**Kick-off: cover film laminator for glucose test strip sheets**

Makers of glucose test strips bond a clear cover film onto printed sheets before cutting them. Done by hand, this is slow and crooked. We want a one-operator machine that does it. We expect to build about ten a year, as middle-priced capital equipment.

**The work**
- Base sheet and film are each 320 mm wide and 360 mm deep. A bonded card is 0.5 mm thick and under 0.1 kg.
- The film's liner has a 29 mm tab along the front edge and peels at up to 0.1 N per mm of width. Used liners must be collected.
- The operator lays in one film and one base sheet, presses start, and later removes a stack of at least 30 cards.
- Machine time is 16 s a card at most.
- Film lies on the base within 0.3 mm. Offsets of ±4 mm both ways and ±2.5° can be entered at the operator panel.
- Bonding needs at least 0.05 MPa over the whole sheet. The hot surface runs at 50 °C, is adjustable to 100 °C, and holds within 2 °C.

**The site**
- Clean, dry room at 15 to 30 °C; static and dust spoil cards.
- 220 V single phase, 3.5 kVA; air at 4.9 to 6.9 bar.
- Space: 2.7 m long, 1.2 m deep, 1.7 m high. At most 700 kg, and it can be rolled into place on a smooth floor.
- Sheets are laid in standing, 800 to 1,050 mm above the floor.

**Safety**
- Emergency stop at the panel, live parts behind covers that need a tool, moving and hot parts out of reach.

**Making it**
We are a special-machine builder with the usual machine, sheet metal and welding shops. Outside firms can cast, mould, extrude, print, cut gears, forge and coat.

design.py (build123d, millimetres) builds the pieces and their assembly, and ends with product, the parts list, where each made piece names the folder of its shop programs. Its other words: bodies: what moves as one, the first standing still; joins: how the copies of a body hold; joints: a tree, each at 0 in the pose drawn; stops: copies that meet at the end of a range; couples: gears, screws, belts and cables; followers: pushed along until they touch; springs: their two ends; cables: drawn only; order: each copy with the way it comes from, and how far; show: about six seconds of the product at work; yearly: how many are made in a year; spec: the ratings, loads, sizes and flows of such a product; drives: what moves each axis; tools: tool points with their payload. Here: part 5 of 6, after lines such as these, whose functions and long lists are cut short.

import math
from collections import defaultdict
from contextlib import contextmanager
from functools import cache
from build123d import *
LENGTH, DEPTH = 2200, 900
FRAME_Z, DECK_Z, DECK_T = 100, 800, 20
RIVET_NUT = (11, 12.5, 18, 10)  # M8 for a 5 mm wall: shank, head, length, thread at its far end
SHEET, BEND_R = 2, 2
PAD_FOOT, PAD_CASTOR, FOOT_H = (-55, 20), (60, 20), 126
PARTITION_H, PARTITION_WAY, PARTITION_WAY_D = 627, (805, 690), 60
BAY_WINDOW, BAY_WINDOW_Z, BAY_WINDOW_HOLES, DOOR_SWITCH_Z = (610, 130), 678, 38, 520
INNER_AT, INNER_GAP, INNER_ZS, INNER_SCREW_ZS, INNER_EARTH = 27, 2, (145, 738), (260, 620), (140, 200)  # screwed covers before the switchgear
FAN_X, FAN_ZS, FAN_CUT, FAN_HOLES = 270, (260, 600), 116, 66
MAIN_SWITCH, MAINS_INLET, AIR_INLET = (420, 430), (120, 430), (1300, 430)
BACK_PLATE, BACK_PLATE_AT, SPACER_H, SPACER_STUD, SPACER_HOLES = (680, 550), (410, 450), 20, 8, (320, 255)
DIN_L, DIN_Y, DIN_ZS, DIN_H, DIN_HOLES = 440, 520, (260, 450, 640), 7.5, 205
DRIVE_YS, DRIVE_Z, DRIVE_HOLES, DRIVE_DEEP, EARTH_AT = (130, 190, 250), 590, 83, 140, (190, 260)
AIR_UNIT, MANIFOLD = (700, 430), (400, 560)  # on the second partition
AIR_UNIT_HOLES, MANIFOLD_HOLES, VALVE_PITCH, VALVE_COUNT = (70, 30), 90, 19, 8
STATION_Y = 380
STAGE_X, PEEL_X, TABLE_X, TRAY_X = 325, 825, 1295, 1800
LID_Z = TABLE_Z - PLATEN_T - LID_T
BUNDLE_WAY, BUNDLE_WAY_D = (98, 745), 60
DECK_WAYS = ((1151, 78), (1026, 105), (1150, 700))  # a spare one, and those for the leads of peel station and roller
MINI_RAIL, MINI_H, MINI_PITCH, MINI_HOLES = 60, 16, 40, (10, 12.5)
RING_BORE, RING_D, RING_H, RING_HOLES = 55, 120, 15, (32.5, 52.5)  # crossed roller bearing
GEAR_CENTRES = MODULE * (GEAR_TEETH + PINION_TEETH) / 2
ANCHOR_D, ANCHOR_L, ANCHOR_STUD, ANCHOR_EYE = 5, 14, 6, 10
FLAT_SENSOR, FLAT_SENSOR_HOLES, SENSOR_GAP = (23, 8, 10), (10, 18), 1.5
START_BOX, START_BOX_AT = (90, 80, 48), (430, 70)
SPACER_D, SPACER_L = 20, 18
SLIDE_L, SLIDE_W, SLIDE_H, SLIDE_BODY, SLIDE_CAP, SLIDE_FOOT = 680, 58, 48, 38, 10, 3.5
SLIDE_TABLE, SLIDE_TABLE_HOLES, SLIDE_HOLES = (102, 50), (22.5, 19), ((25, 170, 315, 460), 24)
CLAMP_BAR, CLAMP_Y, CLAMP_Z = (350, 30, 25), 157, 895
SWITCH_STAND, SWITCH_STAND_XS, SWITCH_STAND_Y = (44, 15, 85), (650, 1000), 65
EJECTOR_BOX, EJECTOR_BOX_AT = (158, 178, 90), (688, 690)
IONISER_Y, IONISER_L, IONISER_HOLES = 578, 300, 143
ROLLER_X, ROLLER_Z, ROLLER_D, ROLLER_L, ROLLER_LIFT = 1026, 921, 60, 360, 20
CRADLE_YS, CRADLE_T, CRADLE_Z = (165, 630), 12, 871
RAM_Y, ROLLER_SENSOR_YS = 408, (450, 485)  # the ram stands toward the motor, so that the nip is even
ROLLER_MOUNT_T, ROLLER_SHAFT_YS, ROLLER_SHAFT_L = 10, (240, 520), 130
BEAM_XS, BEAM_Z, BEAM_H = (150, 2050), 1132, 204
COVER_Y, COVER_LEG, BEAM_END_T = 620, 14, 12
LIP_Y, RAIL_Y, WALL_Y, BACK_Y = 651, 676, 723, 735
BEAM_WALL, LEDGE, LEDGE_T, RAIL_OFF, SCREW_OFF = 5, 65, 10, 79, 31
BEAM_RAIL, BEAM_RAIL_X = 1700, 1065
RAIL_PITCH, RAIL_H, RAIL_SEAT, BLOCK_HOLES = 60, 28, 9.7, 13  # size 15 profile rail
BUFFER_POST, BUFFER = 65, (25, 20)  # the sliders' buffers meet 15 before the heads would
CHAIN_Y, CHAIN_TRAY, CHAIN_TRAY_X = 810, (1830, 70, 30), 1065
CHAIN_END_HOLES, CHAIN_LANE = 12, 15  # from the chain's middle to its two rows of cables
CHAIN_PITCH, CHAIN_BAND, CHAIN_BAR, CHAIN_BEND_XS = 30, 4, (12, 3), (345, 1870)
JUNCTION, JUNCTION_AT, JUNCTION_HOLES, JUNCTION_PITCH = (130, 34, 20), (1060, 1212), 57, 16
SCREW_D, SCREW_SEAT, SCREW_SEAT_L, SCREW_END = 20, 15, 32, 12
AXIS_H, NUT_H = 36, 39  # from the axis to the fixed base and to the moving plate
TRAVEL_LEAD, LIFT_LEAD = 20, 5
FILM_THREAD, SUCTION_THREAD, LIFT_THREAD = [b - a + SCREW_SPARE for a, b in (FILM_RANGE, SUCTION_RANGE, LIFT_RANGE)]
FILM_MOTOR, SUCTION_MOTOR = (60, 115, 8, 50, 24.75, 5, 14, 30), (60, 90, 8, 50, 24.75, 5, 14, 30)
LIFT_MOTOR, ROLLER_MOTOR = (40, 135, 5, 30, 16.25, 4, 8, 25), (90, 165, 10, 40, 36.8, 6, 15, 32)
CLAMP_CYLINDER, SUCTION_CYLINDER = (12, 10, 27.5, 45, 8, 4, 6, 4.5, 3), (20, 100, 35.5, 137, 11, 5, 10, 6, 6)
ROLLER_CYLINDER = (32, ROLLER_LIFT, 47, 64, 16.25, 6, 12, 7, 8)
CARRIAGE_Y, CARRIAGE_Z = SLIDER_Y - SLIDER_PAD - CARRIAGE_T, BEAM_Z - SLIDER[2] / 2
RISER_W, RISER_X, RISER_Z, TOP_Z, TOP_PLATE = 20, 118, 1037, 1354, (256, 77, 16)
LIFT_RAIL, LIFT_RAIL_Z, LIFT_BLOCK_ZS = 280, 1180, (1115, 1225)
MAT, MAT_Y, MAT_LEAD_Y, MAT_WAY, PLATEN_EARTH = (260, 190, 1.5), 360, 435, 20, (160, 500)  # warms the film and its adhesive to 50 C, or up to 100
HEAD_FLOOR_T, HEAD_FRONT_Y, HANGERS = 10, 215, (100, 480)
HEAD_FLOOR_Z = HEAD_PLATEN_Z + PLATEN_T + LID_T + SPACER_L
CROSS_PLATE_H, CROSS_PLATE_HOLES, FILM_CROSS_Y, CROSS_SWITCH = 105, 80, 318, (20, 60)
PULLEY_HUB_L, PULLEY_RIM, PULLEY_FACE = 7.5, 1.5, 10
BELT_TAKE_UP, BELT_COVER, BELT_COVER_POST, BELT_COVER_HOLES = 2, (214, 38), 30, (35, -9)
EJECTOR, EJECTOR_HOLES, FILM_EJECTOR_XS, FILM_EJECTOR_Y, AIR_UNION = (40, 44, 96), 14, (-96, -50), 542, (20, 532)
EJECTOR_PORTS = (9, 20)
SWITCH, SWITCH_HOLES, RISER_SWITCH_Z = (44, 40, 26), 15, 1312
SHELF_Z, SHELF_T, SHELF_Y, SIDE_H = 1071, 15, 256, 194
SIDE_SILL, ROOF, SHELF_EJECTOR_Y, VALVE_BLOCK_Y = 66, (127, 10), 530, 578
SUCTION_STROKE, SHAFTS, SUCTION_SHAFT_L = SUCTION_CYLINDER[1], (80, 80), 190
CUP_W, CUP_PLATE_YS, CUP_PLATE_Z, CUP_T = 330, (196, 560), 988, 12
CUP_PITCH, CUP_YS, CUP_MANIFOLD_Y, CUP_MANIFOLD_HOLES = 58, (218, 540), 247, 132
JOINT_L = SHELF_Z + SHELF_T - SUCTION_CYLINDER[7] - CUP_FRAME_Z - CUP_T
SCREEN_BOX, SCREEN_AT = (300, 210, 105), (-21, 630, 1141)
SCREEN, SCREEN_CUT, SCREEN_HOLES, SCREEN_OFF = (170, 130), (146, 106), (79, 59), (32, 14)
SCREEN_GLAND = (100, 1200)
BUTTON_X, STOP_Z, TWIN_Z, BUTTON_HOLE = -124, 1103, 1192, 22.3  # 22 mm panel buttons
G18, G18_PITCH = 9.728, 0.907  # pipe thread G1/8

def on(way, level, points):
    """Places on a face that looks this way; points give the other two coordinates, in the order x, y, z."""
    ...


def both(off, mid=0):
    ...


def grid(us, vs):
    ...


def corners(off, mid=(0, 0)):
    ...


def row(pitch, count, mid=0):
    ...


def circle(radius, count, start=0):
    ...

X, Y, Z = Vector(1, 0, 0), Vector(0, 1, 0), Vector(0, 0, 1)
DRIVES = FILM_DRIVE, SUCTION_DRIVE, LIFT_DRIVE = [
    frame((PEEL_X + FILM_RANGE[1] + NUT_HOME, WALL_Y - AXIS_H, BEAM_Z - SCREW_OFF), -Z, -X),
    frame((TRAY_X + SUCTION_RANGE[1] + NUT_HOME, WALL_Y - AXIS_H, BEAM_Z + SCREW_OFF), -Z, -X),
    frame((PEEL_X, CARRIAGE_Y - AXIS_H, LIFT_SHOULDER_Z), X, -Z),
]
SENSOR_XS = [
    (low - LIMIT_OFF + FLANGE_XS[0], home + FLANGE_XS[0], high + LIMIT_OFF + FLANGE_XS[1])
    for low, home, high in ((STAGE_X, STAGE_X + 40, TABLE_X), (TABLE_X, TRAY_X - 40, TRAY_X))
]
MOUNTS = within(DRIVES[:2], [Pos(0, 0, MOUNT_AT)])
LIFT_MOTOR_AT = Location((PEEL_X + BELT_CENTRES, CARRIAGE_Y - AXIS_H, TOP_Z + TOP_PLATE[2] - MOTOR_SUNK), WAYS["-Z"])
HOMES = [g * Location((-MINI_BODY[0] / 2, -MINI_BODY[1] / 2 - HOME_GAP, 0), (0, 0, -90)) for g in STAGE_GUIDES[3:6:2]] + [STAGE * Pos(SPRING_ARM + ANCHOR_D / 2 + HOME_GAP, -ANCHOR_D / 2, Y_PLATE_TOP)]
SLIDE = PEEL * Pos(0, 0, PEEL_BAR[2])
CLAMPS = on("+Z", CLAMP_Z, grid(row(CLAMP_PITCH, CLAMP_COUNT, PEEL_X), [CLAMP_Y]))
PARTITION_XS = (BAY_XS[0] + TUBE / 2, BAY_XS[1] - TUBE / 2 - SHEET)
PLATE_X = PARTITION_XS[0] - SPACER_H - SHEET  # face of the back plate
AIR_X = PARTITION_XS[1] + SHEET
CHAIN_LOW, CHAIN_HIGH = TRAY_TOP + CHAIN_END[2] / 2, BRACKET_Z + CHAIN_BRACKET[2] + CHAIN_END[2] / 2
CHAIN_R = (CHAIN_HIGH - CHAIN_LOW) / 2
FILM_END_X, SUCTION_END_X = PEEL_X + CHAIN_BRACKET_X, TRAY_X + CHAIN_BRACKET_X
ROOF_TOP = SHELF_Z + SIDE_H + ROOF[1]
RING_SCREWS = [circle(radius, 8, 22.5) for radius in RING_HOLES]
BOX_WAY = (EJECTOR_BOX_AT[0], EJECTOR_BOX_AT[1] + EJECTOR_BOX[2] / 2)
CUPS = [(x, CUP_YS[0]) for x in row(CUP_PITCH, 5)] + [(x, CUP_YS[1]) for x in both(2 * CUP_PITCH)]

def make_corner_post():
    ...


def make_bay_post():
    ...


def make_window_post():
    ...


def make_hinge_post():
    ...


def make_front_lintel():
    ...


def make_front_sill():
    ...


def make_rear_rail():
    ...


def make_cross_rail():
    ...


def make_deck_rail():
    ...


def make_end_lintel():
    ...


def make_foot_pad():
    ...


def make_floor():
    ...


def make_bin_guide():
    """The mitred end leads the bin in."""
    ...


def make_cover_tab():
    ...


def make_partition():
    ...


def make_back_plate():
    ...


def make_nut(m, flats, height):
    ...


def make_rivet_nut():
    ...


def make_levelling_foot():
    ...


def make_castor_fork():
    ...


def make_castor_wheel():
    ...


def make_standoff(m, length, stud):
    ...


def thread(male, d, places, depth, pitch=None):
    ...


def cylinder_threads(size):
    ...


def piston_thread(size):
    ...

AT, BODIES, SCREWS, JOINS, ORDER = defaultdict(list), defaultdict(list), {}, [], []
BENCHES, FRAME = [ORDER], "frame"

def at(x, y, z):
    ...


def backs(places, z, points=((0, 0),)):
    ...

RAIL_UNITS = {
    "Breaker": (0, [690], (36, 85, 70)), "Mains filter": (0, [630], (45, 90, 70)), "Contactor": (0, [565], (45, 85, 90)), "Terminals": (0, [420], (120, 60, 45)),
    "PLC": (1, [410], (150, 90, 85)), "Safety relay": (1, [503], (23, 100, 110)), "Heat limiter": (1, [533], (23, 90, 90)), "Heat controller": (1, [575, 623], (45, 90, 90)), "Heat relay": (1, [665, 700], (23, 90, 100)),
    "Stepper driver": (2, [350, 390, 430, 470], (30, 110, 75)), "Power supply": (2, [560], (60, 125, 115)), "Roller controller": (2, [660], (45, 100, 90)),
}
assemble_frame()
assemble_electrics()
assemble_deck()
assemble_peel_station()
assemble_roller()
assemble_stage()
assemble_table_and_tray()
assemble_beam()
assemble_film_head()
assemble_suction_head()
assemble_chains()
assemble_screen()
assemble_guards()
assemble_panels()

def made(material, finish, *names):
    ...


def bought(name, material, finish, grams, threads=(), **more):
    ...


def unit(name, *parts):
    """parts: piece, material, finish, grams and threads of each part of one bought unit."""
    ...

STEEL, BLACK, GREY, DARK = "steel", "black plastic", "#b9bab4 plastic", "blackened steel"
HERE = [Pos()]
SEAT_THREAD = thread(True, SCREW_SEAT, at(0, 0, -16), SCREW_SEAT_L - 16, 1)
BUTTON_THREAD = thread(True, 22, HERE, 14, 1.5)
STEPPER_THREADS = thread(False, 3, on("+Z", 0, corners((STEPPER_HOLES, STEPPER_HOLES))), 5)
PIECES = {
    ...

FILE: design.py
    **made("acrylic", "clear", "Bay window"),
    **made("spring steel", DARK, "Turn spring"),
    **made("rubber EPDM", "black rubber", "Jaw pad"),
    **made("silicone", "#9c4a3a rubber", "Roller sleeve"),
    **{name: {"bought": f"{kind} M{m}x{length}", "finish": "zinc steel"} for name, (kind, m, length, _, _) in SCREWS.items()},
    "Foot nut": {"bought": "ISO4032 M16"},
    "Nut": {"bought": "ISO4032 M5"},
    "Small nut": {"bought": "ISO4032 M4"},
    "Rivet nut": bought("blind rivet nut M8 x 18, small countersunk head, grip 3 to 5.5", STEEL, "zinc steel", 7, thread(False, 8, at(0, 0, RIVET_NUT[3] - RIVET_NUT[2]), RIVET_NUT[3])),
    "Clinch nut": bought("self-clinching nut M4 for 2 mm sheet", STEEL, "zinc steel", 0.8, thread(False, 4, at(0, 0, 2), 3.9)),
    "Pole pin": bought("spring pin ISO 8752 6 x 45", "spring steel", DARK, 6),
    "Sheet pin": bought("stepped locating pin 8 m6 and 4, hardened and ground", "stainless steel", "stainless steel", 5),
    **unit("sprung locating pin 4 in a ground sleeve 8 m6 x 12, stroke 2.5, 2 N", ("Pin sleeve", "stainless steel", "stainless steel", 3), ("Pin plunger", "stainless steel", "stainless steel", 1.5)),
    "Head facing": bought("microporous aluminium plate 319 x 359 x 3, pores of 15 um, edges sealed, for 150 C", "aluminium", "aluminium", 620),
    "Heater mat": bought("silicone heating mat 260 x 190, 230 V 400 W, self-adhesive, with thermocouple and thermal cut-out 120 C", "silicone", "#9c4a3a rubber", 110),
    "Levelling set": bought("levelling set 20, height 16 to 20, with spherical washer", STEEL, "zinc steel", 34),
    "Leg shim": bought("laminated shim ring 20 x 28 x 1, layers of 0.05", "stainless steel", "stainless steel", 2.4),
    "Spring anchor": bought("spring anchor post 5 x 14, M4", STEEL, "zinc steel", 3, thread(True, 4, HERE, ANCHOR_STUD)),
    "Screw key": bought("parallel key DIN 6885 A 4 x 4 x 16", STEEL, STEEL, 1.9),
    "Motor key": bought("parallel key DIN 6885 A 3 x 3 x 16", STEEL, STEEL, 1.1),
    "Buffer post": bought("hexagon standoff M6 x 65, male and female", STEEL, "zinc steel", 64, thread(True, 6, HERE, 12) + thread(False, 6, at(0, 0, BUFFER_POST), 12)),
    "Head buffer": bought("urethane buffer 25 x 20, stud M6 x 10", "TPU", "#c8a03c plastic", 18, thread(True, 6, HERE, 10)),
    "Cup foot": bought("rubber foot 15 x 12, stud M4 x 10", "rubber NBR", "black rubber", 4, thread(True, 4, HERE, 10)),
    "Lift stop": bought("adjustable stop M10 with urethane tip, lock nut and knurled collar", STEEL, "zinc steel", 150, thread(True, 10, HERE, SHELF_T + 10)),
    "Hole plug": bought("snap-in hole plug 20, domed", "PA6", BLACK, 2),
    "Seal": bought("O-ring 395 x 3, silicone 50 Shore A", "silicone", "#9c4a3a rubber", 10),
    "Bonded seal": bought("bonded seal washer M5, steel with an NBR lip", STEEL, "zinc steel", 0.4),
    "Cover post": bought("hexagon standoff M4 x 30, male and female", "brass", "brass", 12, thread(True, 4, HERE, 6) + thread(False, 4, at(0, 0, BELT_COVER_POST), 12)),
    "Earth washer": bought("serrated lock washer DIN 6798 M5", STEEL, "zinc steel", 0.3),
    "Earth lug": bought("ring terminal M5, 2.5 mm2", "copper", "tin", 1),
    "Grommet": bought("rubber grommet for a 60 hole in 2 mm sheet", "rubber EPDM", "black rubber", 6),
    "Deck grommet": bought("snap-in cable grommet for a 60 hole in 20 mm plate", "PA6", BLACK, 12),
    "Way grommet": bought("snap-in cable grommet for a 40 hole in 20 mm plate", "PA6", BLACK, 8),
    **{name: {"bought": "ISO2338 8x30"} for name in ("Post dowel", "Foot dowel", "Beam dowel", "Stop pin")},
    "Stage dowel": {"bought": "ISO2338 6x50"},
    "Turn pin": {"bought": "ISO2338 6x28"},
    "Jaw pin": {"bought": "ISO2338 4x24"},
    "Levelling foot": bought("levelling foot 80, M16 x 90", STEEL, "zinc steel", 420, thread(True, 16, at(0, 0, FOOT_H), 90)),
    **unit("stem castor 70, M12", ("Castor", STEEL, "zinc steel", 520, thread(True, 12, at(0, 0, 18), 18)), ("Castor wheel", "PA6", BLACK, 140)),
    **unit("snap-in flush pull 122 x 50", ("Pull", "ABS", "#e4e3da plastic", 25), ("Pull pocket", "ABS", BLACK, 6)),
    **unit("surface hinge 60 x 60", ("Hinge leaf", "zinc", "chrome", 75), ("Door leaf", "zinc", "chrome", 70)),
    "Catch": bought("magnet catch 40 N", "ferrite magnet", BLACK, 25),
    "Door switch": bought("inductive safety sensor for doors, 24 V, two channels, keyed M8 plug", "PA6", "#e0b000 plastic", 45),
    "Filter fan": bought("filter fan 150, 24 V 5 W", "ABS", GREY, 480),
    "Outlet filter": bought("outlet filter 150", "ABS", GREY, 150),
    "Gland": bought("cable gland M20 x 1.5", "PA6", BLACK, 12, thread(True, 20, HERE, 10, 1.5)),
    "Gland nut": bought("gland lock nut M20 x 1.5", "PA6", BLACK, 3, thread(False, 20, at(0, 0, 6), 6, 1.5)),
    "Plate spacer": bought("hexagon standoff M5 x 20, male and female", "brass", "brass", 12, thread(True, 5, HERE, SPACER_STUD) + thread(False, 5, at(0, 0, SPACER_H), 12)),
    "Mounting rail": bought("top hat rail 35 x 7.5 x 440, EN 60715", STEEL, "zinc steel", 150),
    "Breaker": bought("earth leakage breaker 2-pole 230 V 16 A, with rail clip", "PC", GREY, 220),
    "Mains filter": bought("mains filter 250 V 16 A, with rail clip", "PC", GREY, 300),
    "Contactor": bought("contactor 20 A, coil 24 V, with rail clip", "PC", GREY, 380),
    "Terminals": bought("terminal strip 12-way 24 A with earth terminals and fuses, with rail clip", "PA6", GREY, 260),
    "PLC": bought("PLC 24 V 15 W, 8 pulse axes, 32 inputs, 24 outputs, RS-485, with rail clip", "PC", BLACK, 650),
    "Safety relay": bought("safety relay 24 V, two channels, with rail clip", "PC", "#e0b000 plastic", 190),
    "Heat controller": bought("temperature controller 24 V, type K input, RS-485, with rail clip", "PC", BLACK, 180),
    "Heat limiter": bought("safety temperature limiter 24 V, type K input, 120 C, reset by hand, with rail clip", "PC", GREY, 160),
    "Heat relay": bought("solid state relay 240 V 15 A on heat sink, with rail clip", "PC", BLACK, 240),
    "Roller controller": bought("speed controller for a 40 W motor, 230 V 1 A, with rail clip", "PC", GREY, 250),
    "Stepper driver": bought("closed-loop stepper driver 24 V 2.2 A, with brake output, with rail clip", "PC", BLACK, 200),
    "Power supply": bought("power supply 230 V to 24 V 10 A, with rail clip", "aluminium", "aluminium", 1000),
    "Servo drive": bought("servo drive 230 V, 2.8 A, 8.5 A peak, with brake output", "PC", GREY, 1000),
    "Air unit": bought("air service unit G1/4: lockout, filter, regulator, dump valve 24 V, pressure switch", "aluminium", GREY, 1300),
    "Valve manifold": bought("valve manifold, 8 valves 5/2, 24 V 0.4 W", "aluminium", GREY, 1100),
    "Beam rail": bought(f"profile rail 15 x {BEAM_RAIL}", STEEL, STEEL, 2460),
    "Lift rail": bought(f"profile rail 15 x {LIFT_RAIL}", STEEL, STEEL, 405),
    "Rail block": bought("ball guide block, size 15, with wipers", STEEL, STEEL, 180, thread(False, 4, on("+Z", RAIL_H, corners((BLOCK_HOLES, BLOCK_HOLES))), 5)),
    "Stage rail": bought(f"miniature rail 15 x {MINI_RAIL}", STEEL, STEEL, 64),
    "Stage block": bought("miniature guide block, size 15", STEEL, STEEL, 59, thread(False, 3, on("+Z", MINI_H, corners(MINI_HOLES)), 4.5)),
    **unit(f"ball screw 20 x {TRAVEL_LEAD}, {FILM_THREAD} of thread", ("Film ball screw", STEEL, STEEL, 2500, SEAT_THREAD), ("Film ball nut", STEEL, STEEL, 430)),
    **unit(f"ball screw 20 x {TRAVEL_LEAD}, {SUCTION_THREAD} of thread", ("Suction ball screw", STEEL, STEEL, 1450, SEAT_THREAD), ("Suction ball nut", STEEL, STEEL, 430)),
    **unit(f"ball screw 20 x {LIFT_LEAD}, {LIFT_THREAD} of thread", ("Lift ball screw", STEEL, STEEL, 460, SEAT_THREAD), ("Lift ball nut", STEEL, STEEL, 430)),
    **unit("angular contact ball bearing 7002", ("Thrust bearing outer ring", STEEL, STEEL, 20), ("Thrust bearing inner ring", STEEL, STEEL, 10)),
    **unit("BEARING 6002", ("End bearing outer ring", STEEL, STEEL, 20), ("End bearing inner ring", STEEL, STEEL, 10)),
    **unit("ball bearing 6905, high-temperature grease", ("Roller bearing outer ring", STEEL, STEEL, 27), ("Roller bearing inner ring", STEEL, STEEL, 15)),
    **unit("crossed roller bearing 55 x 120 x 15, bolted", ("Slewing outer ring", STEEL, STEEL, 580), ("Slewing inner ring", STEEL, STEEL, 370, thread(False, 5, on("+Z", RING_H, RING_SCREWS[0]), RING_H))),
    "Lock nut": bought("bearing lock nut M15 x 1", STEEL, DARK, 20, thread(False, SCREW_SEAT, at(0, 0, 12), 12, 1)),
    "Circlip": bought("external circlip DIN 471 15 x 1", "spring steel", DARK, 0.8, flexible=True),
    "Bumper": bought("urethane ring bumper 36 x 22 x 10", "TPU", "#c8a03c plastic", 8),
    "Coupling": bought("disc coupling 32 x 36, clamp hubs 14 and 12", "aluminium", "aluminium", 60),
    "Roller coupling": bought("freewheel coupling 32 x 36, 12 Nm, clamp hubs 15 and 15", STEEL, STEEL, 150),  # its two halves are drawn as one
    "Screw pulley": bought("timing pulley HTD 3M, 30 teeth, bore 12 with keyway", "aluminium", "aluminium", 24, thread(False, 4, on("+X", 11, [(0, PULLEY_HUB_L / 2)]), 5)),
    "Motor pulley": bought("timing pulley HTD 3M, 24 teeth, bore 8 with keyway", "aluminium", "aluminium", 15, thread(False, 4, on("+X", 8, [(0, PULLEY_HUB_L / 2)]), 4)),
    "Belt": bought("timing belt HTD 255-3M-9", "rubber CR", "black rubber", 6),
    **unit("servo motor 60, 230 V 400 W 1.27 Nm, 17-bit encoder", ("Film servo", "aluminium", BLACK, 950), ("Film servo rotor", STEEL, STEEL, 350)),
    **unit("servo motor 60, 230 V 200 W 0.64 Nm, 17-bit encoder", ("Suction servo", "aluminium", BLACK, 650), ("Suction servo rotor", STEEL, STEEL, 250)),
    **unit("servo motor 40, 230 V 100 W 0.32 Nm, 24 V brake, absolute encoder", ("Lift servo", "aluminium", BLACK, 550), ("Lift servo rotor", STEEL, STEEL, 150)),
    **unit("gear motor 90, 230 V 40 W, 30 to 1, with tacho and capacitor", ("Roller motor", "aluminium", GREY, 3100), ("Roller motor rotor", STEEL, STEEL, 900)),
    **unit("NEMA 17 stepper 24 V 1.5 A with encoder, lead screw 8 x 1 and anti-backlash nut", ("Stage stepper", STEEL, BLACK, 200, STEPPER_THREADS), ("Stage stepper rotor", STEEL, STEEL, 85), ("Stage nut", "brass", "brass", 17)),
    **unit("NEMA 17 stepper 24 V 1.5 A 0.26 Nm with encoder", ("Turn stepper", STEEL, BLACK, 200, STEPPER_THREADS), ("Turn stepper rotor", STEEL, STEEL, 55)),
    **unit("compact air cylinder 12 x 10 with push-in tees", ("Clamp cylinder", "aluminium", "aluminium", 85, cylinder_threads(CLAMP_CYLINDER)), ("Clamp cylinder piston", STEEL, STEEL, 14, piston_thread(CLAMP_CYLINDER))),
    **unit("compact air cylinder 20 x 100 with pilot check valve and reed switches 24 V", ("Suction cylinder", "aluminium", "aluminium", 350, cylinder_threads(SUCTION_CYLINDER)), ("Suction cylinder piston", STEEL, STEEL, 90, piston_thread(SUCTION_CYLINDER))),
    **unit("compact air cylinder 32 x 20 with flow controls", ("Roller cylinder", "aluminium", "aluminium", 290, cylinder_threads(ROLLER_CYLINDER)), ("Roller cylinder piston", STEEL, STEEL, 70, piston_thread(ROLLER_CYLINDER))),
    **unit("electric slide, size 25, stroke 400, lead 12, closed-loop stepper 24 V 2 A with brake", ("Peel slide", "aluminium", "aluminium", 2750), ("Peel slide table", "aluminium", "aluminium", 330, thread(False, 5, on("+Z", 0, corners(SLIDE_TABLE_HOLES)), 8.5))),
    "Ball bush": bought("flanged linear ball bush 12 x 21 x 57, long", STEEL, STEEL, 105),
    "Roller shaft": bought(f"hardened shaft 12 g6 x {ROLLER_SHAFT_L}, one end tapped M6", STEEL, "chrome", 112, thread(False, 6, backs(HERE, 0), 16)),
    "Suction shaft": bought(f"hardened shaft 12 g6 x {SUCTION_SHAFT_L}, one end tapped M6", STEEL, "chrome", 165, thread(False, 6, backs(HERE, 0), 16)),
    "Floating joint": bought("floating joint M6", STEEL, DARK, 55, thread(True, 6, at(0, 0, JOINT_L + 10), 10) + thread(False, 6, backs(HERE, 0), 14)),
    "Cup stem": bought("sprung suction cup holder M10, with a check valve that shuts when its cup is open", "brass", "nickel", 45, thread(True, 10, HERE, CUP_T)),
    "Cup": bought("suction cup 15", "rubber NBR", "black rubber", 1),
    "Cup manifold": bought("vacuum manifold, 7 outlets, push-in 4", "aluminium", "aluminium", 230),
    "Ejector": bought("vacuum ejector with filter, supply valve and blow-off valve, 24 V 2 x 1 W", "PC", "#e6e6e0 plastic", 140, thread(False, 4, backs(HERE, 0, grid([0], both(EJECTOR_HOLES))), 12)),
    **unit("digital vacuum switch 24 V", ("Vacuum switch", "PC", GREY, 55), ("Switch display", "PC", "#7a1c1c plastic", 1)),
    "Vacuum port": bought("push-in fitting G1/8, tube 8, FKM seals", "brass", "nickel", 14, thread(True, G18, HERE, 6, G18_PITCH)),
    "Air union": bought("push-in elbow union, tubes 6 and 8, on an M5 stud", "brass", "nickel", 25, thread(True, 5, HERE, 6)),
    "Micrometer head": bought("micrometer jack 13 with spindle lock, 500 N, M10 stem", STEEL, "chrome", 85, thread(True, 10, HERE, HEAD_FLOOR_T)),
    "Axis sensor": bought("inductive sensor M12 x 1, 24 V, range 4", "brass", "nickel", 25, thread(True, 12, HERE, 15, 1)),
    "Home sensor": bought("flat inductive sensor 8 x 10 x 23, 24 V, range 2.5", "PC", BLACK, 8),
    "Gap sensor": bought("photoelectric sensor 8 x 10 x 23, 24 V, with background suppression, set to 150", "PC", BLACK, 8),
    "Roller sensor": bought("infrared thermocouple M12 x 1, type K", "stainless steel", "stainless steel", 30, thread(True, 12, HERE, 15, 1)),
    "Junction box": bought("sensor distribution box 24 V, 6 keyed M8 sockets", "PA6", BLACK, 110),
    "Head valve block": bought("valve block 24 V: one 5/2 valve 0.4 W, an air outlet, keyed M8 sockets for sensors and ejector", "PA6", GREY, 160),
    **unit(
        "energy chain 40 x 56, radius 65, links of 30, with end brackets and strain relief",
        ("Chain end", "PA6", BLACK, 45), ("Lower film chain", "PA6", BLACK, 280), ("Upper film chain", "PA6", BLACK, 300), ("Lower suction chain", "PA6", BLACK, 280), ("Upper suction chain", "PA6", BLACK, 80),
    ),
    "Ioniser": bought("ionising bar 300, 24 V 3 W", "ABS", GREY, 220),
    "Heater": bought("flanged radiant cartridge heater 16 x 358, 230 V 1000 W, with cold end and thermal cut-out", "stainless steel", "stainless steel", 420),
    **unit("touch panel 5.7 inch, 24 V 7 W", ("Touch screen", "PC", "#4b4b52 plastic", 600, thread(False, 3, backs(HERE, 0, corners(SCREEN_HOLES)), 5)), ("Screen glass", "glass", "#cfe0f4 plastic", 28)),
    "Stop plate": bought("emergency stop plate 60", "PC", "#d8a41e plastic", 3),
    **unit("emergency stop button 22, two break contacts 24 V", ("Stop button", "PA6", BLACK, 45, BUTTON_THREAD), ("Stop head", "PA6", "#b42a22 plastic", 20)),
    **unit("twin push button 22 with lamp 24 V", ("Twin button", "PA6", GREY, 40, BUTTON_THREAD), ("On cap", "PC", "#2e8a5c plastic", 1), ("Lamp cap", "PC", "white plastic", 1), ("Off cap", "PC", "#8c3a3a plastic", 1)),
    **unit("push button 22, square, 24 V", ("Start button", "PA6", GREY, 30, BUTTON_THREAD), ("Start cap", "PC", "#5a78b8 plastic", 2)),
    **unit("main switch 2-pole 230 V 20 A, lockable, with earth terminal", ("Main switch", "PA6", "#d8a41e plastic", 80, BUTTON_THREAD), ("Main switch knob", "PA6", "#b42a22 plastic", 10)),
    "Button nut": bought("panel nut M22 x 1.5", "PA6", BLACK, 2, thread(False, 22, at(0, 0, 5), 5, 1.5)),
}


def cable(d, *route, finish="black rubber"):
    """route: the corners (x, y, z) of its way, rounded by BEND or by a fourth number; a body's name passes the corners after it to that body."""
    body, stations = FRAME, []
    for item in route:
        if isinstance(item, str):
            body = item
        else:
            stations.append((body, Vector(item[:3]), item[3] if len(item) > 3 else BEND * d))
    ways = [(b[1] - a[1]).normalized() for a, b in zip(stations, stations[1:])]
    through = [(*stations[0][:2], ways[0])]
    for (body, corner, radius), before, after in zip(stations[1:], ways, ways[1:]):
        back = radius * math.tan(math.radians(before.get_angle(after)) / 2)
        through += [(body, corner - before * back, before), (body, corner + after * back, after)]
    through.append((*stations[-1][:2], ways[-1]))
    kept = [p for p, last in zip(through, [None] + through) if not last or (p[1] - last[1]).length > 0.5]
    return {"d": d, "finish": finish, "through": [[body, [round(c, 2) for c in point], [round(c, 4) for c in way]] for body, point, way in kept]}


def port(name, across=0, up=0, k=0):
    """A terminal on the front of a case in the cabinet; on a servo drive, up picks the socket."""
    if name == "Servo drive":
        return (PLATE_X - DRIVE_DEEP, DRIVE_YS[k] + across, DRIVE_Z + up)
    level, ys, size = RAIL_UNITS[name]
    return (PLATE_X - DIN_H - size[2], ys[k] + across, DIN_ZS[level] + up)


def into(lane, terminal):
    return [(lane, *terminal[1:]), terminal]


def patch(d, lane, a, b, finish="grey rubber"):
    return cable(d, *into(lane, a)[::-1], *into(lane, b), finish=finish)


def slot(column, level):
    """A place in the partitions' cable ways."""
    return PARTITION_WAY[0] + 12 * column, PARTITION_WAY[1] + 12 * level


def across_bays(x, place, lane, terminal):
    """From under the deck at x, along the rear and through the partitions, to a terminal."""
    return [(x, *place), (lane, *place), *into(lane, terminal)]


def riser_cable(k, lane, terminal):
    """The k-th place in the bundle beside the left post, from above the deck down to a terminal."""
    dx, dy = circle(20, 8)[k]
    x, y = BUNDLE_WAY[0] + dx, BUNDLE_WAY[1] + dy
    return [(x, y, DECK_Z + 60), (x, y, 700 - 16 * k), *into(lane, terminal)]


BEND = 3.4  # radius, in diameters
HOSE, PALE_HOSE, EARTH_WIRE = "black plastic", "#dcdcd8 plastic", "#8aa52c rubber"
LANES, BACK_LANE, REAR_LANE = both(CHAIN_LANE, CHAIN_Y), 754, 858
LIFT_TOP, LIFT_AXIS_Y = TOP_Z + TOP_PLATE[2], CARRIAGE_Y - AXIS_H
EJECTOR_TOP, EJECTOR_XS = LIFT_TOP + EJECTOR[2], [PEEL_X + x for x in FILM_EJECTOR_XS]
VALVES = [(AIR_X + 64, y, MANIFOLD[1] + 10) for y in row(VALVE_PITCH, VALVE_COUNT, MANIFOLD[0])]
FILM_EJECTORS, SHELF_EJECTOR, BOX_EJECTORS = AT["Ejector"][2:4], AT["Ejector"][4], AT["Ejector"][:2]
SOCKET_XS = row(JUNCTION_PITCH, 6, TRAY_X)
FRONT_WAY, SWITCH_Y = DECK_WAYS[1], SWITCH_STAND_Y - SWITCH[2] / 2
CLAMP_PORTS = [(c.position.X, CLAMP_Y - CLAMP_CYLINDER[2] / 2 - 14) for c in CLAMPS]
CLAMP_LANE, ROLLER_LANE, CUP_SWITCH_Y = CLAMP_PORTS[0][1] - 18, ROLLER_X + 16, AT["Vacuum switch"][4].position.Y - SWITCH[2] / 2
SERVO_PLUG_XS = [(m * Pos(0, 0, 13 - size[1])).position.X for m, size in zip(MOUNTS, (FILM_MOTOR, SUCTION_MOTOR))]
LIFT_PLUG_Z, MAT_LEAD_Z = LIFT_MOTOR_AT.position.Z + LIFT_MOTOR[1] - 13, HEAD_FLOOR_Z - SPACER_L + 6


def chain(k, y, out=0):
    """The corners of what lies in a chain's loop, so much outside its middle."""
    x = CHAIN_BEND_XS[k] + (-out, out)[k]
    return [(x, y, CHAIN_LOW - out, CHAIN_R + out), ("film carriage", "suction carriage")[k], (x, y, CHAIN_HIGH + out, CHAIN_R + out)]


def film_line(d, start, z, lane, out, *rest, **look):
    """From the bundle along the rear of the chain tray, back through the film chain, and forward to that head."""
    y, turn = LANES[lane], FILM_END_X + 65 + 14 * lane
    return cable(d, *start, (start[-1][0], REAR_LANE, z), (880, REAR_LANE, z), (1020, REAR_LANE, z + 76), (1020, y, CHAIN_LOW - out), *chain(0, y, out), (turn, y, CHAIN_HIGH + out), (turn, 700, CHAIN_HIGH + out + 20), *rest, **look)


def suction_line(d, start, z, lane, *rest, **look):
    y, turn = LANES[lane], SUCTION_END_X - 60 - 14 * lane
    return cable(d, *start, (start[-1][0], REAR_LANE, z), (1080, REAR_LANE, z), (1200, REAR_LANE, z + 85), (1300, y, z + 85), (1400, y, CHAIN_LOW), *chain(1, y), (turn, y, CHAIN_HIGH), (turn, 720, CHAIN_HIGH + 15), *rest, **look)


def head_air(k, place, dx):
    _, y, z = VALVES[k]
    x = BUNDLE_WAY[0] + dx
    return [VALVES[k], (1190 + 10 * k, y, z), (1190 + 10 * k, *place), (x, *place), (x, BUNDLE_WAY[1], 735), (x, BUNDLE_WAY[1], 900)]


def sensor_lead(x, z, k):
    """To the k-th socket of the box on the beam."""
    socket, level = row(JUNCTION_PITCH, 6, JUNCTION_AT[0])[k], JUNCTION_AT[1]
    return cable(3, (x, BACK_Y + 14, z), (x, BACK_Y + 29, z), (x, BACK_Y + 29, 1185), (x, BACK_Y + 42, level + 4 * k - 10), (socket, BACK_Y + 42, level), (socket, BACK_Y + JUNCTION[2] + 8, level))


def leaving(where, point, way, room):
    """A port of a placed unit, and the corner that lies so far out from it."""
    return [tuple((where * Pos(Vector(point) + way * d)).position) for d in (0, room)]

def vacuum(ejector, side, room=16):
    return leaving(ejector, (side * EJECTOR_PORTS[0], EJECTOR[1] / 2 + 8, EJECTOR_PORTS[1]), Y, room)


def air(ejector, side, room=16):
    return leaving(ejector, (side * EJECTOR_PORTS[0], -EJECTOR[1] / 2 - 8, EJECTOR_PORTS[1]), -Y, room)


def plug(ejector, room=30, x=0):
    return leaving(ejector, (x, -EJECTOR[1] / 2, 33), -Y, room)


def switch_port(k, way, room=16):
    """On the side of the k-th vacuum switch that looks this way."""
    where = AT["Vacuum switch"][k]
    side = (where.inverse() * Pos(where.position + way)).position
    return leaving(where, (side.X * SWITCH[0] / 2, side.Y * SWITCH[1] / 2, SWITCH[2] / 2), side, room)


def lug(k, room=20):
    return leaving(AT["Earth lug"][k], (-18, 0, 2.75), -X, room)


def over_beam(x, z):
    """From the back of the beam over its left end, and down its front."""
    top, front = BEAM_Z + BEAM_H / 2 + 12, COVER_Y - 13
    return [(x, BACK_LANE, z), (x, BACK_LANE, top), (x, front, top), (x, front, 1000)]


def to_valve_block(k):
    return [(SOCKET_XS[k], 660, 1342), (SOCKET_XS[k], VALVE_BLOCK_Y, 1342), (SOCKET_XS[k], VALVE_BLOCK_Y, ROOF_TOP + JUNCTION[2] + 8)]


def from_valve_block(d, k, y, *rest, **look):
    """From the k-th socket of the suction head's block forward to y, and on."""
    z = ROOF_TOP + JUNCTION[2] / 2
    return cable(d, "suction carriage", (SOCKET_XS[k], VALVE_BLOCK_Y - JUNCTION[1] / 2 - 8, z), (SOCKET_XS[k], y, z), *rest, **look)


def valve_hose(k, outlet, place, x, *rest, d=6):
    """From an outlet of the k-th valve through the second partition to x, and on."""
    start, y, z = VALVES[k]
    lane, z = 1190 + 10 * k + 70 * outlet, z - 20 * outlet
    return cable(d, (start, y, z), (lane, y, z), (lane, *place), (x, *place), *rest, finish=HOSE)


def front_tube(ejector, side, k, dx, z):
    """From an ejector in the box, under the deck, to the k-th switch behind the centre guard."""
    start, end, x = vacuum(ejector, side), switch_port(k, -X), FRONT_WAY[0] + dx
    down = BOX_WAY[0] + math.copysign(15, start[0][0] - BOX_WAY[0])
    under = [(down, BOX_WAY[1], start[0][2]), (down, BOX_WAY[1], z), (1066, 650, z), (1066, 170, z), (x, FRONT_WAY[1] - 4, z), (x, FRONT_WAY[1] - 4, 814)]
    return cable(4, *start, *under, (end[1][0], FRONT_WAY[1] - 4, 814), (*end[1][:2], 826), *end[::-1], finish=PALE_HOSE)


def home_lead(k, body, *route, terminal):
    """From the back of a stage's sensor, down through the deck under the stage."""
    x, y = route[-1][:2]
    return cable(3, body, *leaving(HOMES[k], (FLAT_SENSOR[0], 0, FLAT_SENSOR[2] / 2), X, 35 if k == 2 else 15), *route, FRAME, (x, y, 810), (x, y, 700), *into(300 + 10 * k, terminal))


def mat_line(d, terminal, dy, z, lane, out, dx):
    """From the bundle through the film chain, round the lift's right side, and down to the heating mat."""
    x, y = BUNDLE_WAY[0] + 8, BUNDLE_WAY[1] + dy
    down = [(PEEL_X + dx, MAT_LEAD_Y, level) for level in (1110, MAT_LEAD_Z)]
    start = [*into(170 + dy, terminal)[::-1], (x, y, 590), (x, y, 900), (x + 16, 822 + dy, 980)]
    return film_line(d, start, z, lane, out, (980 + dx, 660, 1320), (980 + dx, 470, 1320), "film platen", (845 + dx, MAT_LEAD_Y, 1250), *down)


def rear_lead(d, start, dx, dy, place, lane, terminal):
    """From the roller down through the deck's rear way."""
    x, y = DECK_WAYS[2][0] + dx, DECK_WAYS[2][1] + dy
    return cable(d, *start, (x, y, DECK_Z + 28), (x, y, place[1]), *across_bays(x, place, lane, terminal))


def front_lead(d, start, dx, dy, place, lane, terminal):
    """From the peel station down through the deck's front way, and back along the second partition."""
    x, y = FRONT_WAY[0] + dx, FRONT_WAY[1] + dy
    return cable(d, *start, (x, y, place[1]), *across_bays(x, place, lane, terminal))


# Supply: 220 V single phase, 14 A of a 16 A circuit, by main switch, breaker and filter.
#   The cord's earth core lands on the main switch's earth terminal, and runs from there, unswitched, to the strip's earth terminals.
#   Back plate, frame, deck, roller mount, beam, film head, its platen, the main switch's panel and both inner covers each have an earth wire and a stud.
#   Doors and front panels carry nothing electric: the live parts lie behind the screwed inner covers.
#   Switched 220 V rail, behind the contactor: three servo drives (8.5 A peak each), heat relays (roller 4.5 A, mat 1.7 A), roller controller (0.5 A).
#   24 V rail, 9.2 A of the power supply's 10: PLC, safety relay, heat controllers and limiter, four stepper drivers (2.2 A each at most), brakes, screen, valves, sensors, ioniser, fan.
#   Film and suction servo with their encoders: drives 1 and 2, by the bundle at the left post and along the back of the beam.
#   Lift servo with brake and encoder: drive 3 and its brake output, by the bundle and the film chain, which also feeds that head's ejectors and switches.
#   Stage steppers with their encoders: drivers 1 to 3, through the deck under the stage; their three home sensors: PLC inputs. Peel slide with encoder and brake: driver 4.
#   Roller motor with its tacho: roller controller. It turns the roller between sheets to heat it evenly, and stands while the nip is shut: the sheet then rolls it on through the freewheel.
#   First roller sensor: heat controller 1, which works heat relay 1. Second: the limiter, whose contact lies in the contactor's coil circuit.
#   Heating mat and its thermocouple: heat relay 2 and controller 2, by the bundle and the film chain.
#   Both heat controllers hang on the PLC's RS-485 line: the screen sets and shows their temperatures, and a cycle waits until they are reached.
#   Six axis sensors: the box on the beam, then PLC inputs. Reed switches, ejector, switch and gap sensor of the suction head: its valve block and chain, then the PLC.
#   The gap sensor stops both travel axes when the heads' middles come within 420; their buffers meet at 350.
#   Start button, vacuum switches, pressure switch: PLC inputs. Valves, ejectors, ioniser: PLC outputs.
#   Stop button, twin button and the bay door's switch: safety relay, which drops the contactor, the stepper drivers' enable and the air unit's dump valve.
# Air, 4.9 to 6.9 bar: inlet, air unit, manifold. Valve 1 works the roller's ram and valve 3 the clamps, by two tubes each; 2, 7 and 8 are spare;
#   valves 4 to 6 feed the tables' ejectors, the film head and the suction head, and stay open; each ejector is switched by its own supply valve. Each vacuum has a tube to its switch.
# A motor's power, brake and encoder leads are drawn as one cable
CABLES = [
    cable(10, (MAINS_INLET[0], DEPTH + 90, 5), (MAINS_INLET[0], DEPTH + 90, MAINS_INLET[1]), (MAINS_INLET[0], 800, MAINS_INLET[1]), (MAIN_SWITCH[0] - 5, 800, MAIN_SWITCH[1]), (MAIN_SWITCH[0] - 5, DEPTH - 40, MAIN_SWITCH[1])),
    cable(7, (MAIN_SWITCH[0] + 6, DEPTH - 40, MAIN_SWITCH[1]), (MAIN_SWITCH[0] + 6, 820, MAIN_SWITCH[1]), (380, 780, 320), *into(380, port("Breaker", 0, 15))),
    cable(4, *[(MAIN_SWITCH[0] + 1, y, MAIN_SWITCH[1] - 8) for y in (DEPTH - 40, 842)], (360, 800, 248), *into(360, port("Terminals", 20, -12)), finish=EARTH_WIRE),
    patch(6, 395, port("Breaker", 0, -15), port("Mains filter", 10, -15)),
    patch(6, 380, port("Mains filter", -5, 0), port("Contactor", 5, 0)),
    patch(6, 380, port("Contactor", -10, -15), port("Terminals", 50, -10)),
    patch(5, 345, port("Mains filter", 10, 20), port("Power supply", 20, -35)),
    cable(4, *lug(0, 40), (430, 280, EARTH_AT[1]), *into(430, port("Terminals", -52, -10)), finish=EARTH_WIRE),
    cable(4, *lug(1), (420, 810, 170), *into(420, port("Terminals", -44, -12)), finish=EARTH_WIRE),
    cable(4, *lug(2), (270, 620, 740), *into(270, port("Terminals", -36, -12)), finish=EARTH_WIRE),
    cable(4, "cradle", *lug(3, 41), (1085, 627, 900), FRAME, (1085, 690, 830), (DECK_WAYS[2][0] - 10, DECK_WAYS[2][1] - 8, 830), (DECK_WAYS[2][0] - 10, DECK_WAYS[2][1] - 8, 660), *across_bays(1125, slot(0.6, -1.9), 390, port("Terminals", -28, -12)), finish=EARTH_WIRE),
    cable(4, *lug(4, 110), (BUNDLE_WAY[0] - 8, BUNDLE_WAY[1] - 9, 900), (BUNDLE_WAY[0] - 8, BUNDLE_WAY[1] - 9, 520), *into(160, port("Terminals", -20, -12)), finish=EARTH_WIRE),
    film_line(4, [*into(150, port("Terminals", -12, -12))[::-1], (BUNDLE_WAY[0], BUNDLE_WAY[1] - 9, 500), (BUNDLE_WAY[0], BUNDLE_WAY[1] - 9, 900), (72, 815, 980)], 1135, 0, -9.5, *lug(5, 45)[::-1], finish=EARTH_WIRE),
    cable(4, "film platen", *lug(6, 25), (lug(6)[0][0], 470, 1120), "film carriage", (lug(6)[0][0], 500, 1330), (lug(6)[0][0], 612, LIFT_TOP + 20), (PEEL_X + 5, 612, LIFT_TOP + 20), lug(5)[0], finish=EARTH_WIRE),
    cable(4, *lug(7, 60), (170, 820, 200), (170, 440, 200), *into(200, port("Terminals", -4, -12)), finish=EARTH_WIRE),
    *[cable(4, *lug(8 + k, 30), (*corner, INNER_EARTH[1]), *into(220 + 10 * k, port("Terminals", 4 + 8 * k, -12)), finish=EARTH_WIRE) for k, corner in enumerate(((90, 600), (80, 90)))],
    *[patch(6, 335 - 8 * k, port("Terminals", 12 * k - 45, 10), port("Servo drive", 0, -50, k)) for k in range(3)],
    *[patch(5, 300 - 7 * k, port("PLC", 10 * k - 65, 20), port("Servo drive", 0, 40, k)) for k in range(3)],
    *[patch(4, 375, port("PLC", 30 * k - 40, 27), port("Stepper driver", 0, -32, k)) for k in range(4)],
    patch(4, 360, port("Power supply", -20, 5), port("Stepper driver", 6, 0, 3)),
    *[patch(4, 400, port("Stepper driver", -6, 0, k + 1), port("Stepper driver", 6, 0, k)) for k in range(3)],
    patch(4, 362, port("Power supply", -20, -35), port("PLC", 65, 25)),
    patch(4, 368, port("PLC", 65, 0), port("Safety relay", 0, 0)),
    patch(4, 372, port("Safety relay", 0, -28), port("Heat limiter", 0, 8)),
    patch(4, 355, port("Heat limiter", 0, -24), port("Contactor", -8, 20)),
    patch(4, 364, port("Power supply", -10, -25), port("Heat limiter", 0, 24)),
    *[patch(4, 368, port("Power supply", 12 * k, -15), port("Heat controller", -10, 22, k)) for k in range(2)],
    patch(4, 385, port("PLC", 68, -12), port("Heat controller", -10, 2)),
    patch(4, 390, port("Heat controller", 10, -12), port("Heat controller", -10, -8, 1)),
    *[patch(4, 378 - 8 * k, port("Heat controller", 10, 0, k), port("Heat relay", 0, 0, k)) for k in range(2)],
    *[patch(6, 360 - 10 * k, port("Contactor", 10, 20 - 10 * k), port("Heat relay", 0, -24, k)) for k in range(2)],
    patch(6, 350, port("Terminals", 50, 10), port("Roller controller", -10, -25)),
    patch(4, 345, port("PLC", 55, 10), port("Roller controller", -10, 0)),
    patch(4, 372, port("Safety relay", 0, 14), port("Stepper driver", 0, -16, 3)),
    cable(4, (FAN_X, DEPTH - 58, FAN_ZS[0] - 53), (FAN_X, 780, FAN_ZS[0] - 53), *into(255, port("Power supply", -10, 15))),
    cable(4, (PARTITION_XS[0] + 20, SHEET + 38, DOOR_SWITCH_Z), (PARTITION_XS[0] + 20, 70, DOOR_SWITCH_Z), (PARTITION_XS[0] + 20, 70, slot(0, 1.4)[1]), *across_bays(PARTITION_XS[0] + 20, slot(0, 1.4), 345, port("Safety relay", 0, -36))),
    # Screen, beam and heads
    cable(5, (60, SCREEN_AT[1] + 38, 1190), (SCREEN_GLAND[0] - 2.8, 705, SCREEN_GLAND[1]), (SCREEN_GLAND[0] - 2.8, 780, SCREEN_GLAND[1]), *riser_cable(4, 290, port("PLC", -65, -25))),
    cable(5, (BUTTON_X, SCREEN_AT[1] + 41, STOP_Z), (BUTTON_X, 700, STOP_Z), (-60, 700, 1215), (SCREEN_GLAND[0] + 2.8, 700, SCREEN_GLAND[1]), (SCREEN_GLAND[0] + 2.8, 780, SCREEN_GLAND[1]), *riser_cable(5, 280, port("Safety relay", 0, 28))),
    cable(4, (BUTTON_X, SCREEN_AT[1] + 42, TWIN_Z), (BUTTON_X - 6, 692, TWIN_Z), (BUTTON_X - 6, 692, STOP_Z), (BUTTON_X - 6, SCREEN_AT[1] + 41, STOP_Z)),
    cable(9, (SERVO_PLUG_XS[0], WALL_Y - 2, BEAM_Z - SCREW_OFF), (SERVO_PLUG_XS[0], BACK_LANE, BEAM_Z - SCREW_OFF), (900, BACK_LANE, 1150), *over_beam(152, 1150), *riser_cable(0, 250, port("Servo drive", 0, -10, 0))),
    cable(9, (SERVO_PLUG_XS[1], WALL_Y - 2, BEAM_Z + SCREW_OFF), (SERVO_PLUG_XS[1], BACK_LANE, BEAM_Z + SCREW_OFF), (1850, BACK_LANE, 1181), *over_beam(140, 1181), *riser_cable(6, 235, port("Servo drive", 0, -10, 1))),
    *[sensor_lead(x, DRIVES[k].position.Z, 3 * k + n) for k in range(2) for n, x in enumerate(SENSOR_XS[k])],
    cable(6, (JUNCTION_AT[0] - JUNCTION[0] / 2, BACK_Y + 10, JUNCTION_AT[1] - 12), (300, BACK_Y + 10, JUNCTION_AT[1] - 12), (135, 775, 1200), (112, 775, 980), *riser_cable(1, 270, port("PLC", -50, -25))),
    film_line(12, [*riser_cable(2, 215, port("Servo drive", 0, -10, 2))[::-1], (98, 800, 980)], 1180, 0, -1.5, (LIFT_MOTOR_AT.position.X, 655, 1340), (LIFT_MOTOR_AT.position.X, 640, LIFT_PLUG_Z), (LIFT_MOTOR_AT.position.X, LIFT_AXIS_Y + 24, LIFT_PLUG_Z)),
    film_line(8, [*riser_cable(3, 195, port("PLC", -30, -22))[::-1], (84, 795, 980)], 1163, 1, 8, (EJECTOR_XS[0], 655, 1345), *plug(FILM_EJECTORS[0], 65)[::-1]),
    film_line(8, [*head_air(4, slot(1.8, 0.5), -5), (110, 815, 980)], 1154, 1, 0, (EJECTOR_XS[1], 655, 1335), *air(FILM_EJECTORS[1], -1, 55)[::-1], finish=HOSE),
    film_line(4, [*into(205, port("PLC", -40, -8))[::-1], (BUNDLE_WAY[0], BUNDLE_WAY[1] + 9, 560), (BUNDLE_WAY[0], BUNDLE_WAY[1] + 9, 900), (95, 815, 980)], 1143, 0, 6.5, (EJECTOR_XS[1] - 8, 650, 1345), *plug(FILM_EJECTORS[1], 55)[::-1]),
    mat_line(7, port("Heat relay", 0, 24, 1), -8, 1192, 1, -8, 3),
    mat_line(3, port("Heat controller", -10, -20, 1), 9, 1199, 0, 10.5, -4),
    *[cable(4, "film carriage", *ports(FILM_EJECTORS[1], 1), *ports(FILM_EJECTORS[0], -1)[::-1], finish=HOSE) for ports in (air, vacuum)],
    cable(6, "film carriage", *vacuum(FILM_EJECTORS[1], -1, 27), *leaving(AT["Air union"][0], (0, -16, EJECTOR_PORTS[1]), -Y, 31)[::-1], finish=HOSE),
    cable(8, "film carriage", (PEEL_X + AIR_UNION[0], AIR_UNION[1], LIFT_TOP + 30), (PEEL_X + AIR_UNION[0], AIR_UNION[1], LIFT_TOP + 105), (935, 505, LIFT_TOP + 105), (935, 495, 1290), "film platen", (880, 440, 1230), (PEEL_X, STATION_Y, 1130), (PEEL_X, STATION_Y, HEAD_FLOOR_Z - 1), finish="#9c4a3a rubber"),
    cable(4, "film carriage", *leaving(FILM_EJECTORS[0], (0, 0, EJECTOR[2]), Z, 14), (684, 560, EJECTOR_TOP + 14), *switch_port(2, Z, 40)[::-1], finish=HOSE),
    cable(4, "film carriage", *plug(FILM_EJECTORS[0], 22, 12), (684, 615, LIFT_TOP + 33), *switch_port(2, Y, 30)[::-1]),
    cable(4, "film carriage", *vacuum(FILM_EJECTORS[0], 1, 22), (860, 470, 1300), "film platen", (PEEL_X + CROSS_SWITCH[0], 305, 1220), *switch_port(3, Z)[::-1], finish=PALE_HOSE),
    cable(4, "film carriage", *leaving(FILM_EJECTORS[1], (0, EJECTOR[1] / 2, 33), Y, 45), (870, 460, 1300), "film platen", (885, 305, 1200), *switch_port(3, X)[::-1]),
    suction_line(10, [*riser_cable(7, 180, port("PLC", -15, -10))[::-1], (122, 790, 980)], 1125, 0, *to_valve_block(0)),
    suction_line(8, [*head_air(5, slot(-1, 0.5), 5), (135, 825, 980)], 1112, 1, *to_valve_block(1), finish=HOSE),
    *[from_valve_block(6, k, 445, (TRAY_X + x, 445, z), (TRAY_X, STATION_Y + SUCTION_CYLINDER[2] / 2 + 14, z), finish=HOSE) for k, x, z in ((2, -4, 1216), (5, 20, 1093))],
    from_valve_block(6, 3, 455, *air(SHELF_EJECTOR, 1, 45)[::-1], finish=HOSE),
    from_valve_block(4, 0, 445, *[(x, STATION_Y, 1215) for x in (SOCKET_XS[0], TRAY_X - SUCTION_CYLINDER[2] / 2)]),  # both reed switches
    from_valve_block(4, 1, 457, *plug(SHELF_EJECTOR, 50)[::-1]),
    from_valve_block(5, 4, 450, (TRAY_X + CROSS_SWITCH[0], CUP_SWITCH_Y, 1200), *switch_port(4, Z)[::-1]),
    cable(4, "suction carriage", *vacuum(SHELF_EJECTOR, -1, 20), (TRAY_X - 50, 580, 1180), (TRAY_X - 50, 300, 1215), (TRAY_X - 18, CUP_SWITCH_Y, 1205), *switch_port(4, -X)[::-1], finish=PALE_HOSE),
    cable(6, "suction carriage", *vacuum(SHELF_EJECTOR, 1, 24), (TRAY_X + 105, 584, 1245), (TRAY_X + 60, 400, 1245), (TRAY_X - CUP_PITCH / 2, CUP_SWITCH_Y - 15, 1205), "cup plate", *[(TRAY_X - CUP_PITCH / 2, CUP_MANIFOLD_Y, z) for z in (1075, 1060)], finish=HOSE),
    *[cable(4, "cup plate", (TRAY_X + x, CUP_MANIFOLD_Y, 1060), (TRAY_X + x, CUP_MANIFOLD_Y, 1082), (TRAY_X + x, y, 1082), (TRAY_X + x, y, 1044), finish=PALE_HOSE) for x, y in CUPS[:5]],
    *[cable(4, "cup plate", (TRAY_X + x, CUP_MANIFOLD_Y + 19, 1042), (TRAY_X + x, 480, 1042), (TRAY_X + x, 505, 1062), (TRAY_X + x, y, 1062), (TRAY_X + x, y, 1044), finish=PALE_HOSE) for x, y in CUPS[5:]],
    cable(3, "suction carriage", *leaving(AT["Gap sensor"][0], (FLAT_SENSOR[0], 0, FLAT_SENSOR[2] / 2), X, 15), *leaving(AT["Head valve block"][0], (-JUNCTION[0] / 2, 0, JUNCTION[2] / 2), -X, 15)[::-1]),
    # Stage and tables
    home_lead(0, FRAME, (STAGE_X + 8, STATION_Y + 10, 845), terminal=port("PLC", -55, 8)),
    home_lead(1, "stage x", (STAGE_X - 13, STATION_Y, 869), terminal=port("PLC", -48, 8)),
    home_lead(2, "stage y", (STAGE_X + 152, STATION_Y - 2.5, 872), (STAGE_X + 5, STATION_Y - 12, 872), terminal=port("PLC", -41, 8)),
    cable(5, (127.5, STATION_Y + 25.15, 839), (127.5, 440, 839), (170, 440, 820), (315, 390, 820), (315, 390, 740), *into(340, port("Stepper driver", 0, 30, 0))),
    cable(5, "stage x", (STAGE_X - 25.15, 182.5, 863), (250, 182.5, 863), FRAME, (140, 182.5, 863), (140, 250, 820), (318, 368, 820), (318, 368, 740), *into(350, port("Stepper driver", 0, 30, 1))),
    cable(5, "stage y", (STAGE_X + 25.15, STATION_Y + GEAR_CENTRES, 850), (385, STATION_Y + GEAR_CENTRES, 850), FRAME, (385, STATION_Y, 850), (337, STATION_Y, 850), (337, STATION_Y, 740), *into(360, port("Stepper driver", 0, 30, 2))),
    cable(4, (*START_BOX_AT, DECK_Z + 6), (*START_BOX_AT, 735), (260, 80, 735), *into(260, port("PLC", -65, 0))),
    cable(8, "stage table", (STAGE_X, STATION_Y, LID_Z - 17), FRAME, (STAGE_X, STATION_Y, 735), (STAGE_X, *slot(-1, 1.4)), (BOX_WAY[0] - 9, *slot(-1, 1.4)), (BOX_WAY[0] - 9, BOX_WAY[1], 720), (BOX_WAY[0] - 9, BOX_WAY[1], 828), vacuum(BOX_EJECTORS[0], 1)[0], finish=HOSE),
    cable(8, (TABLE_X, STATION_Y, LID_Z - 17), (TABLE_X, STATION_Y, 710), (TABLE_X, *slot(-1, 1.4)), (BOX_WAY[0] + 9, *slot(-1, 1.4)), (BOX_WAY[0] + 9, BOX_WAY[1], 720), (BOX_WAY[0] + 9, BOX_WAY[1], 828), vacuum(BOX_EJECTORS[1], -1)[0], finish=HOSE),
    # Peel station and roller
    front_lead(7, ["cradle", (ROLLER_X, 161, ROLLER_Z), (ROLLER_X, FRONT_WAY[1], ROLLER_Z), FRAME], 0, 0, slot(0, -1.5), 320, port("Heat relay", 0, 24)),
    front_lead(4, [(1022, SWITCH_Y, 860), (1045, SWITCH_Y, 860), (1037, 98, 835)], 11, -7, slot(1, -1.5), 310, port("PLC", 50, -25)),
    front_lead(4, [(672, SWITCH_Y, 860), (700, SWITCH_Y, 860), (740, SWITCH_Y, 818), (1030, SWITCH_Y, 818), (1030, 92, 818)], 4, -13, slot(-1, -1.5), 305, port("PLC", 35, -25)),
    front_tube(BOX_EJECTORS[0], -1, 0, -13, 765),
    front_tube(BOX_EJECTORS[1], 1, 1, -8, 758),
    cable(6, *leaving(SLIDE, (SLIDE_L + 8, 0, SLIDE_H / 2), X, 35), (604, 680, 300), (604, 680, 650), *across_bays(604, slot(-0.6, -1.9), 335, port("Stepper driver", 0, 30, 3))),
    rear_lead(4, [(PEEL_X + IONISER_L / 2 - 15, IONISER_Y, 818), (ROLLER_LANE, IONISER_Y, 818), (ROLLER_LANE, 645, 818), (1090, 712, 818)], -6, 12, slot(-1.8, -0.5), 300, port("PLC", 20, -25)),
    rear_lead(7, ["cradle", (ROLLER_X, 792, ROLLER_Z - 49), (ROLLER_X, 792, 835), FRAME], 0, 0, slot(0, -0.5), 330, port("Roller controller", 10, 20)),
    *[
        rear_lead(3, ["cradle", (ROLLER_X, y, CRADLE_Z - 14), (ROLLER_X, y, 826), FRAME, (ROLLER_LANE + 8 - 6 * k, y + 12, 826), (ROLLER_LANE + 8 - 6 * k, 640 + 6 * k, 826)], 6 + 6 * k, 8 * k - 12, slot(1.5 - 3 * k, -1.2), 340, terminal)
        for k, (y, terminal) in enumerate(zip(ROLLER_SENSOR_YS, (port("Heat controller", -10, -20), port("Heat limiter", 0, -10))))
    ],
    cable(7, (AIR_X + 11, MANIFOLD[0] - 100, MANIFOLD[1]), (AIR_X + 11, 260, MANIFOLD[1]), (1130, 260, 665), *across_bays(1130, slot(1, -0.5), 325, port("PLC", 5, -25))),
    cable(4, (AIR_X + 28, AIR_UNIT[0] + 60, AIR_UNIT[1] + 20), (AIR_X + 28, AIR_UNIT[0] + 60, 600), *across_bays(AIR_X + 28, slot(1.8, -0.5), 315, port("Safety relay", 0, -14))),
    cable(4, *plug(BOX_EJECTORS[0], 22), (EJECTOR_BOX_AT[0] - 45, 616, 920), (BOX_WAY[0] - 8, BOX_WAY[1] + 12, 920), (BOX_WAY[0] - 8, BOX_WAY[1] + 12, 696), *across_bays(BOX_WAY[0] - 30, slot(-1.8, 0.5), 295, port("PLC", -10, -25))),
    cable(4, *plug(BOX_EJECTORS[1], 16), (BOX_WAY[0], 622, 860), (BOX_WAY[0], BOX_WAY[1] - 12, 860), (BOX_WAY[0], BOX_WAY[1] - 12, 684), *across_bays(BOX_WAY[0] - 30, slot(-1, -0.5), 288, port("PLC", -22, -28))),
    cable(10, (AIR_INLET[0], DEPTH + 90, 5), (AIR_INLET[0], DEPTH + 90, AIR_INLET[1]), (AIR_INLET[0], 830, AIR_INLET[1]), (AIR_X + 25, 830, AIR_UNIT[1]), (AIR_X + 25, AIR_UNIT[0] + 80, AIR_UNIT[1]), finish=HOSE),
    cable(8, (AIR_X + 25, AIR_UNIT[0] - 80, AIR_UNIT[1]), (AIR_X + 25, 570, AIR_UNIT[1]), (AIR_X + 11, 550, MANIFOLD[1]), (AIR_X + 11, MANIFOLD[0] + 100, MANIFOLD[1]), finish=HOSE),
    *[
        valve_hose(0, k, slot(0.5 - k, 0.5), 1050 + 8 * k, (1050 + 8 * k, 118, 696), (1034 - 9 * k, 116 + 2 * k, 750), (1034 - 9 * k, 116 + 2 * k, 819), (ROLLER_LANE - 32 * k, 200, 819), (ROLLER_LANE - 32 * k, 285, 819), (ROLLER_X, 335, z), (ROLLER_X, RAM_Y - ROLLER_CYLINDER[2] / 2 - 14, z))
        for k, z in enumerate((DECK_Z + 7, DECK_Z + ROLLER_CYLINDER[3] - 7))
    ],
    *[
        valve_hose(2, k, slot(k, 1.4), x, (x, 620, 640), (x, 400, 600), (x, 290, 700), "peel carriage", (x, 230, 830), (x, 195, z + 3), (x, CLAMP_LANE, z + 3), (CLAMP_PORTS[0][0], CLAMP_LANE, z), (*CLAMP_PORTS[0], z), d=4)
        for k, (x, z) in enumerate(((647, CLAMP_Z + 7), (652, CLAMP_Z + CLAMP_CYLINDER[3] - 7)))
    ],
    *[cable(4, "peel carriage", (*a, z), (a[0], a[1] - 16, z), (b[0], b[1] - 16, z), (*b, z), finish=PALE_HOSE) for z in (CLAMP_Z + 7, CLAMP_Z + CLAMP_CYLINDER[3] - 7) for a, b in zip(CLAMP_PORTS, CLAMP_PORTS[1:])],
    valve_hose(3, 0, slot(1, 0.5), BOX_WAY[0] + 9, (BOX_WAY[0] + 9, BOX_WAY[1] + 11, 725), (BOX_WAY[0] + 9, BOX_WAY[1] + 11, 930), (EJECTOR_BOX_AT[0] + 54, 609, 930), *air(BOX_EJECTORS[1], 1, 21)[::-1]),
    cable(4, *air(BOX_EJECTORS[1], -1), *air(BOX_EJECTORS[0], 1)[::-1], finish=HOSE),
]

if __name__ == "__main__":
    assembly = Compound(children=[
        *[where * make_front_sill() for where in AT["Front sill"]],  # Front sill
        *[where * make_cross_rail() for where in AT["Cross rail"]],  # Cross rail
        *[where * make_rear_rail() for where in AT["Rear rail"]],  # Rear rail
        *[where * make_corner_post() for where in AT["Corner post"]],  # Corner post
        *[where * make_foot_pad() for where in AT["Foot pad"]],  # Foot pad
        *[where * make_floor() for where in AT["Floor"]],  # Floor
        *[where * make_bin_guide() for where in AT["Bin guide"]],  # Bin guide
        *[where * make_window_post() for where in AT["Window post"]],  # Window post
        *[where * make_bay_post() for where in AT["Bay post"]],  # Bay post
        *[where * make_hinge_post() for where in AT["Hinge post"]],  # Hinge post
        *[where * make_partition() for where in AT["Partition"]],  # Partition
        *[where * make_front_lintel() for where in AT["Front lintel"]],  # Front lintel
        *[where * make_end_lintel() for where in AT["End lintel"]],  # End lintel
        *[where * make_deck_rail() for where in AT["Deck rail"]],  # Deck rail
        *[where * make_cover_tab() for where in AT["Cover tab"]],  # Cover tab
        *[where * make_rivet_nut() for where in AT["Rivet nut"]],  # Rivet nut
        *[where * make_levelling_foot() for where in AT["Levelling foot"]],  # Levelling foot
        *[where * make_nut(16, 24, 14.8) for where in AT["Foot nut"]],  # Foot nut
        *[where * make_castor_fork() for where in AT["Castor"]],  # Castor
        *[where * make_castor_wheel() for where in AT["Castor wheel"]],  # Castor wheel
        *[where * make_standoff(5, SPACER_H, SPACER_STUD) for where in AT["Plate spacer"]],  # Plate spacer
        *[where * make_nut(5, 8, 4.7) for where in AT["Nut"]],  # Nut
        *[where * make_back_plate() for where in AT["Back plate"]],  # Back plate
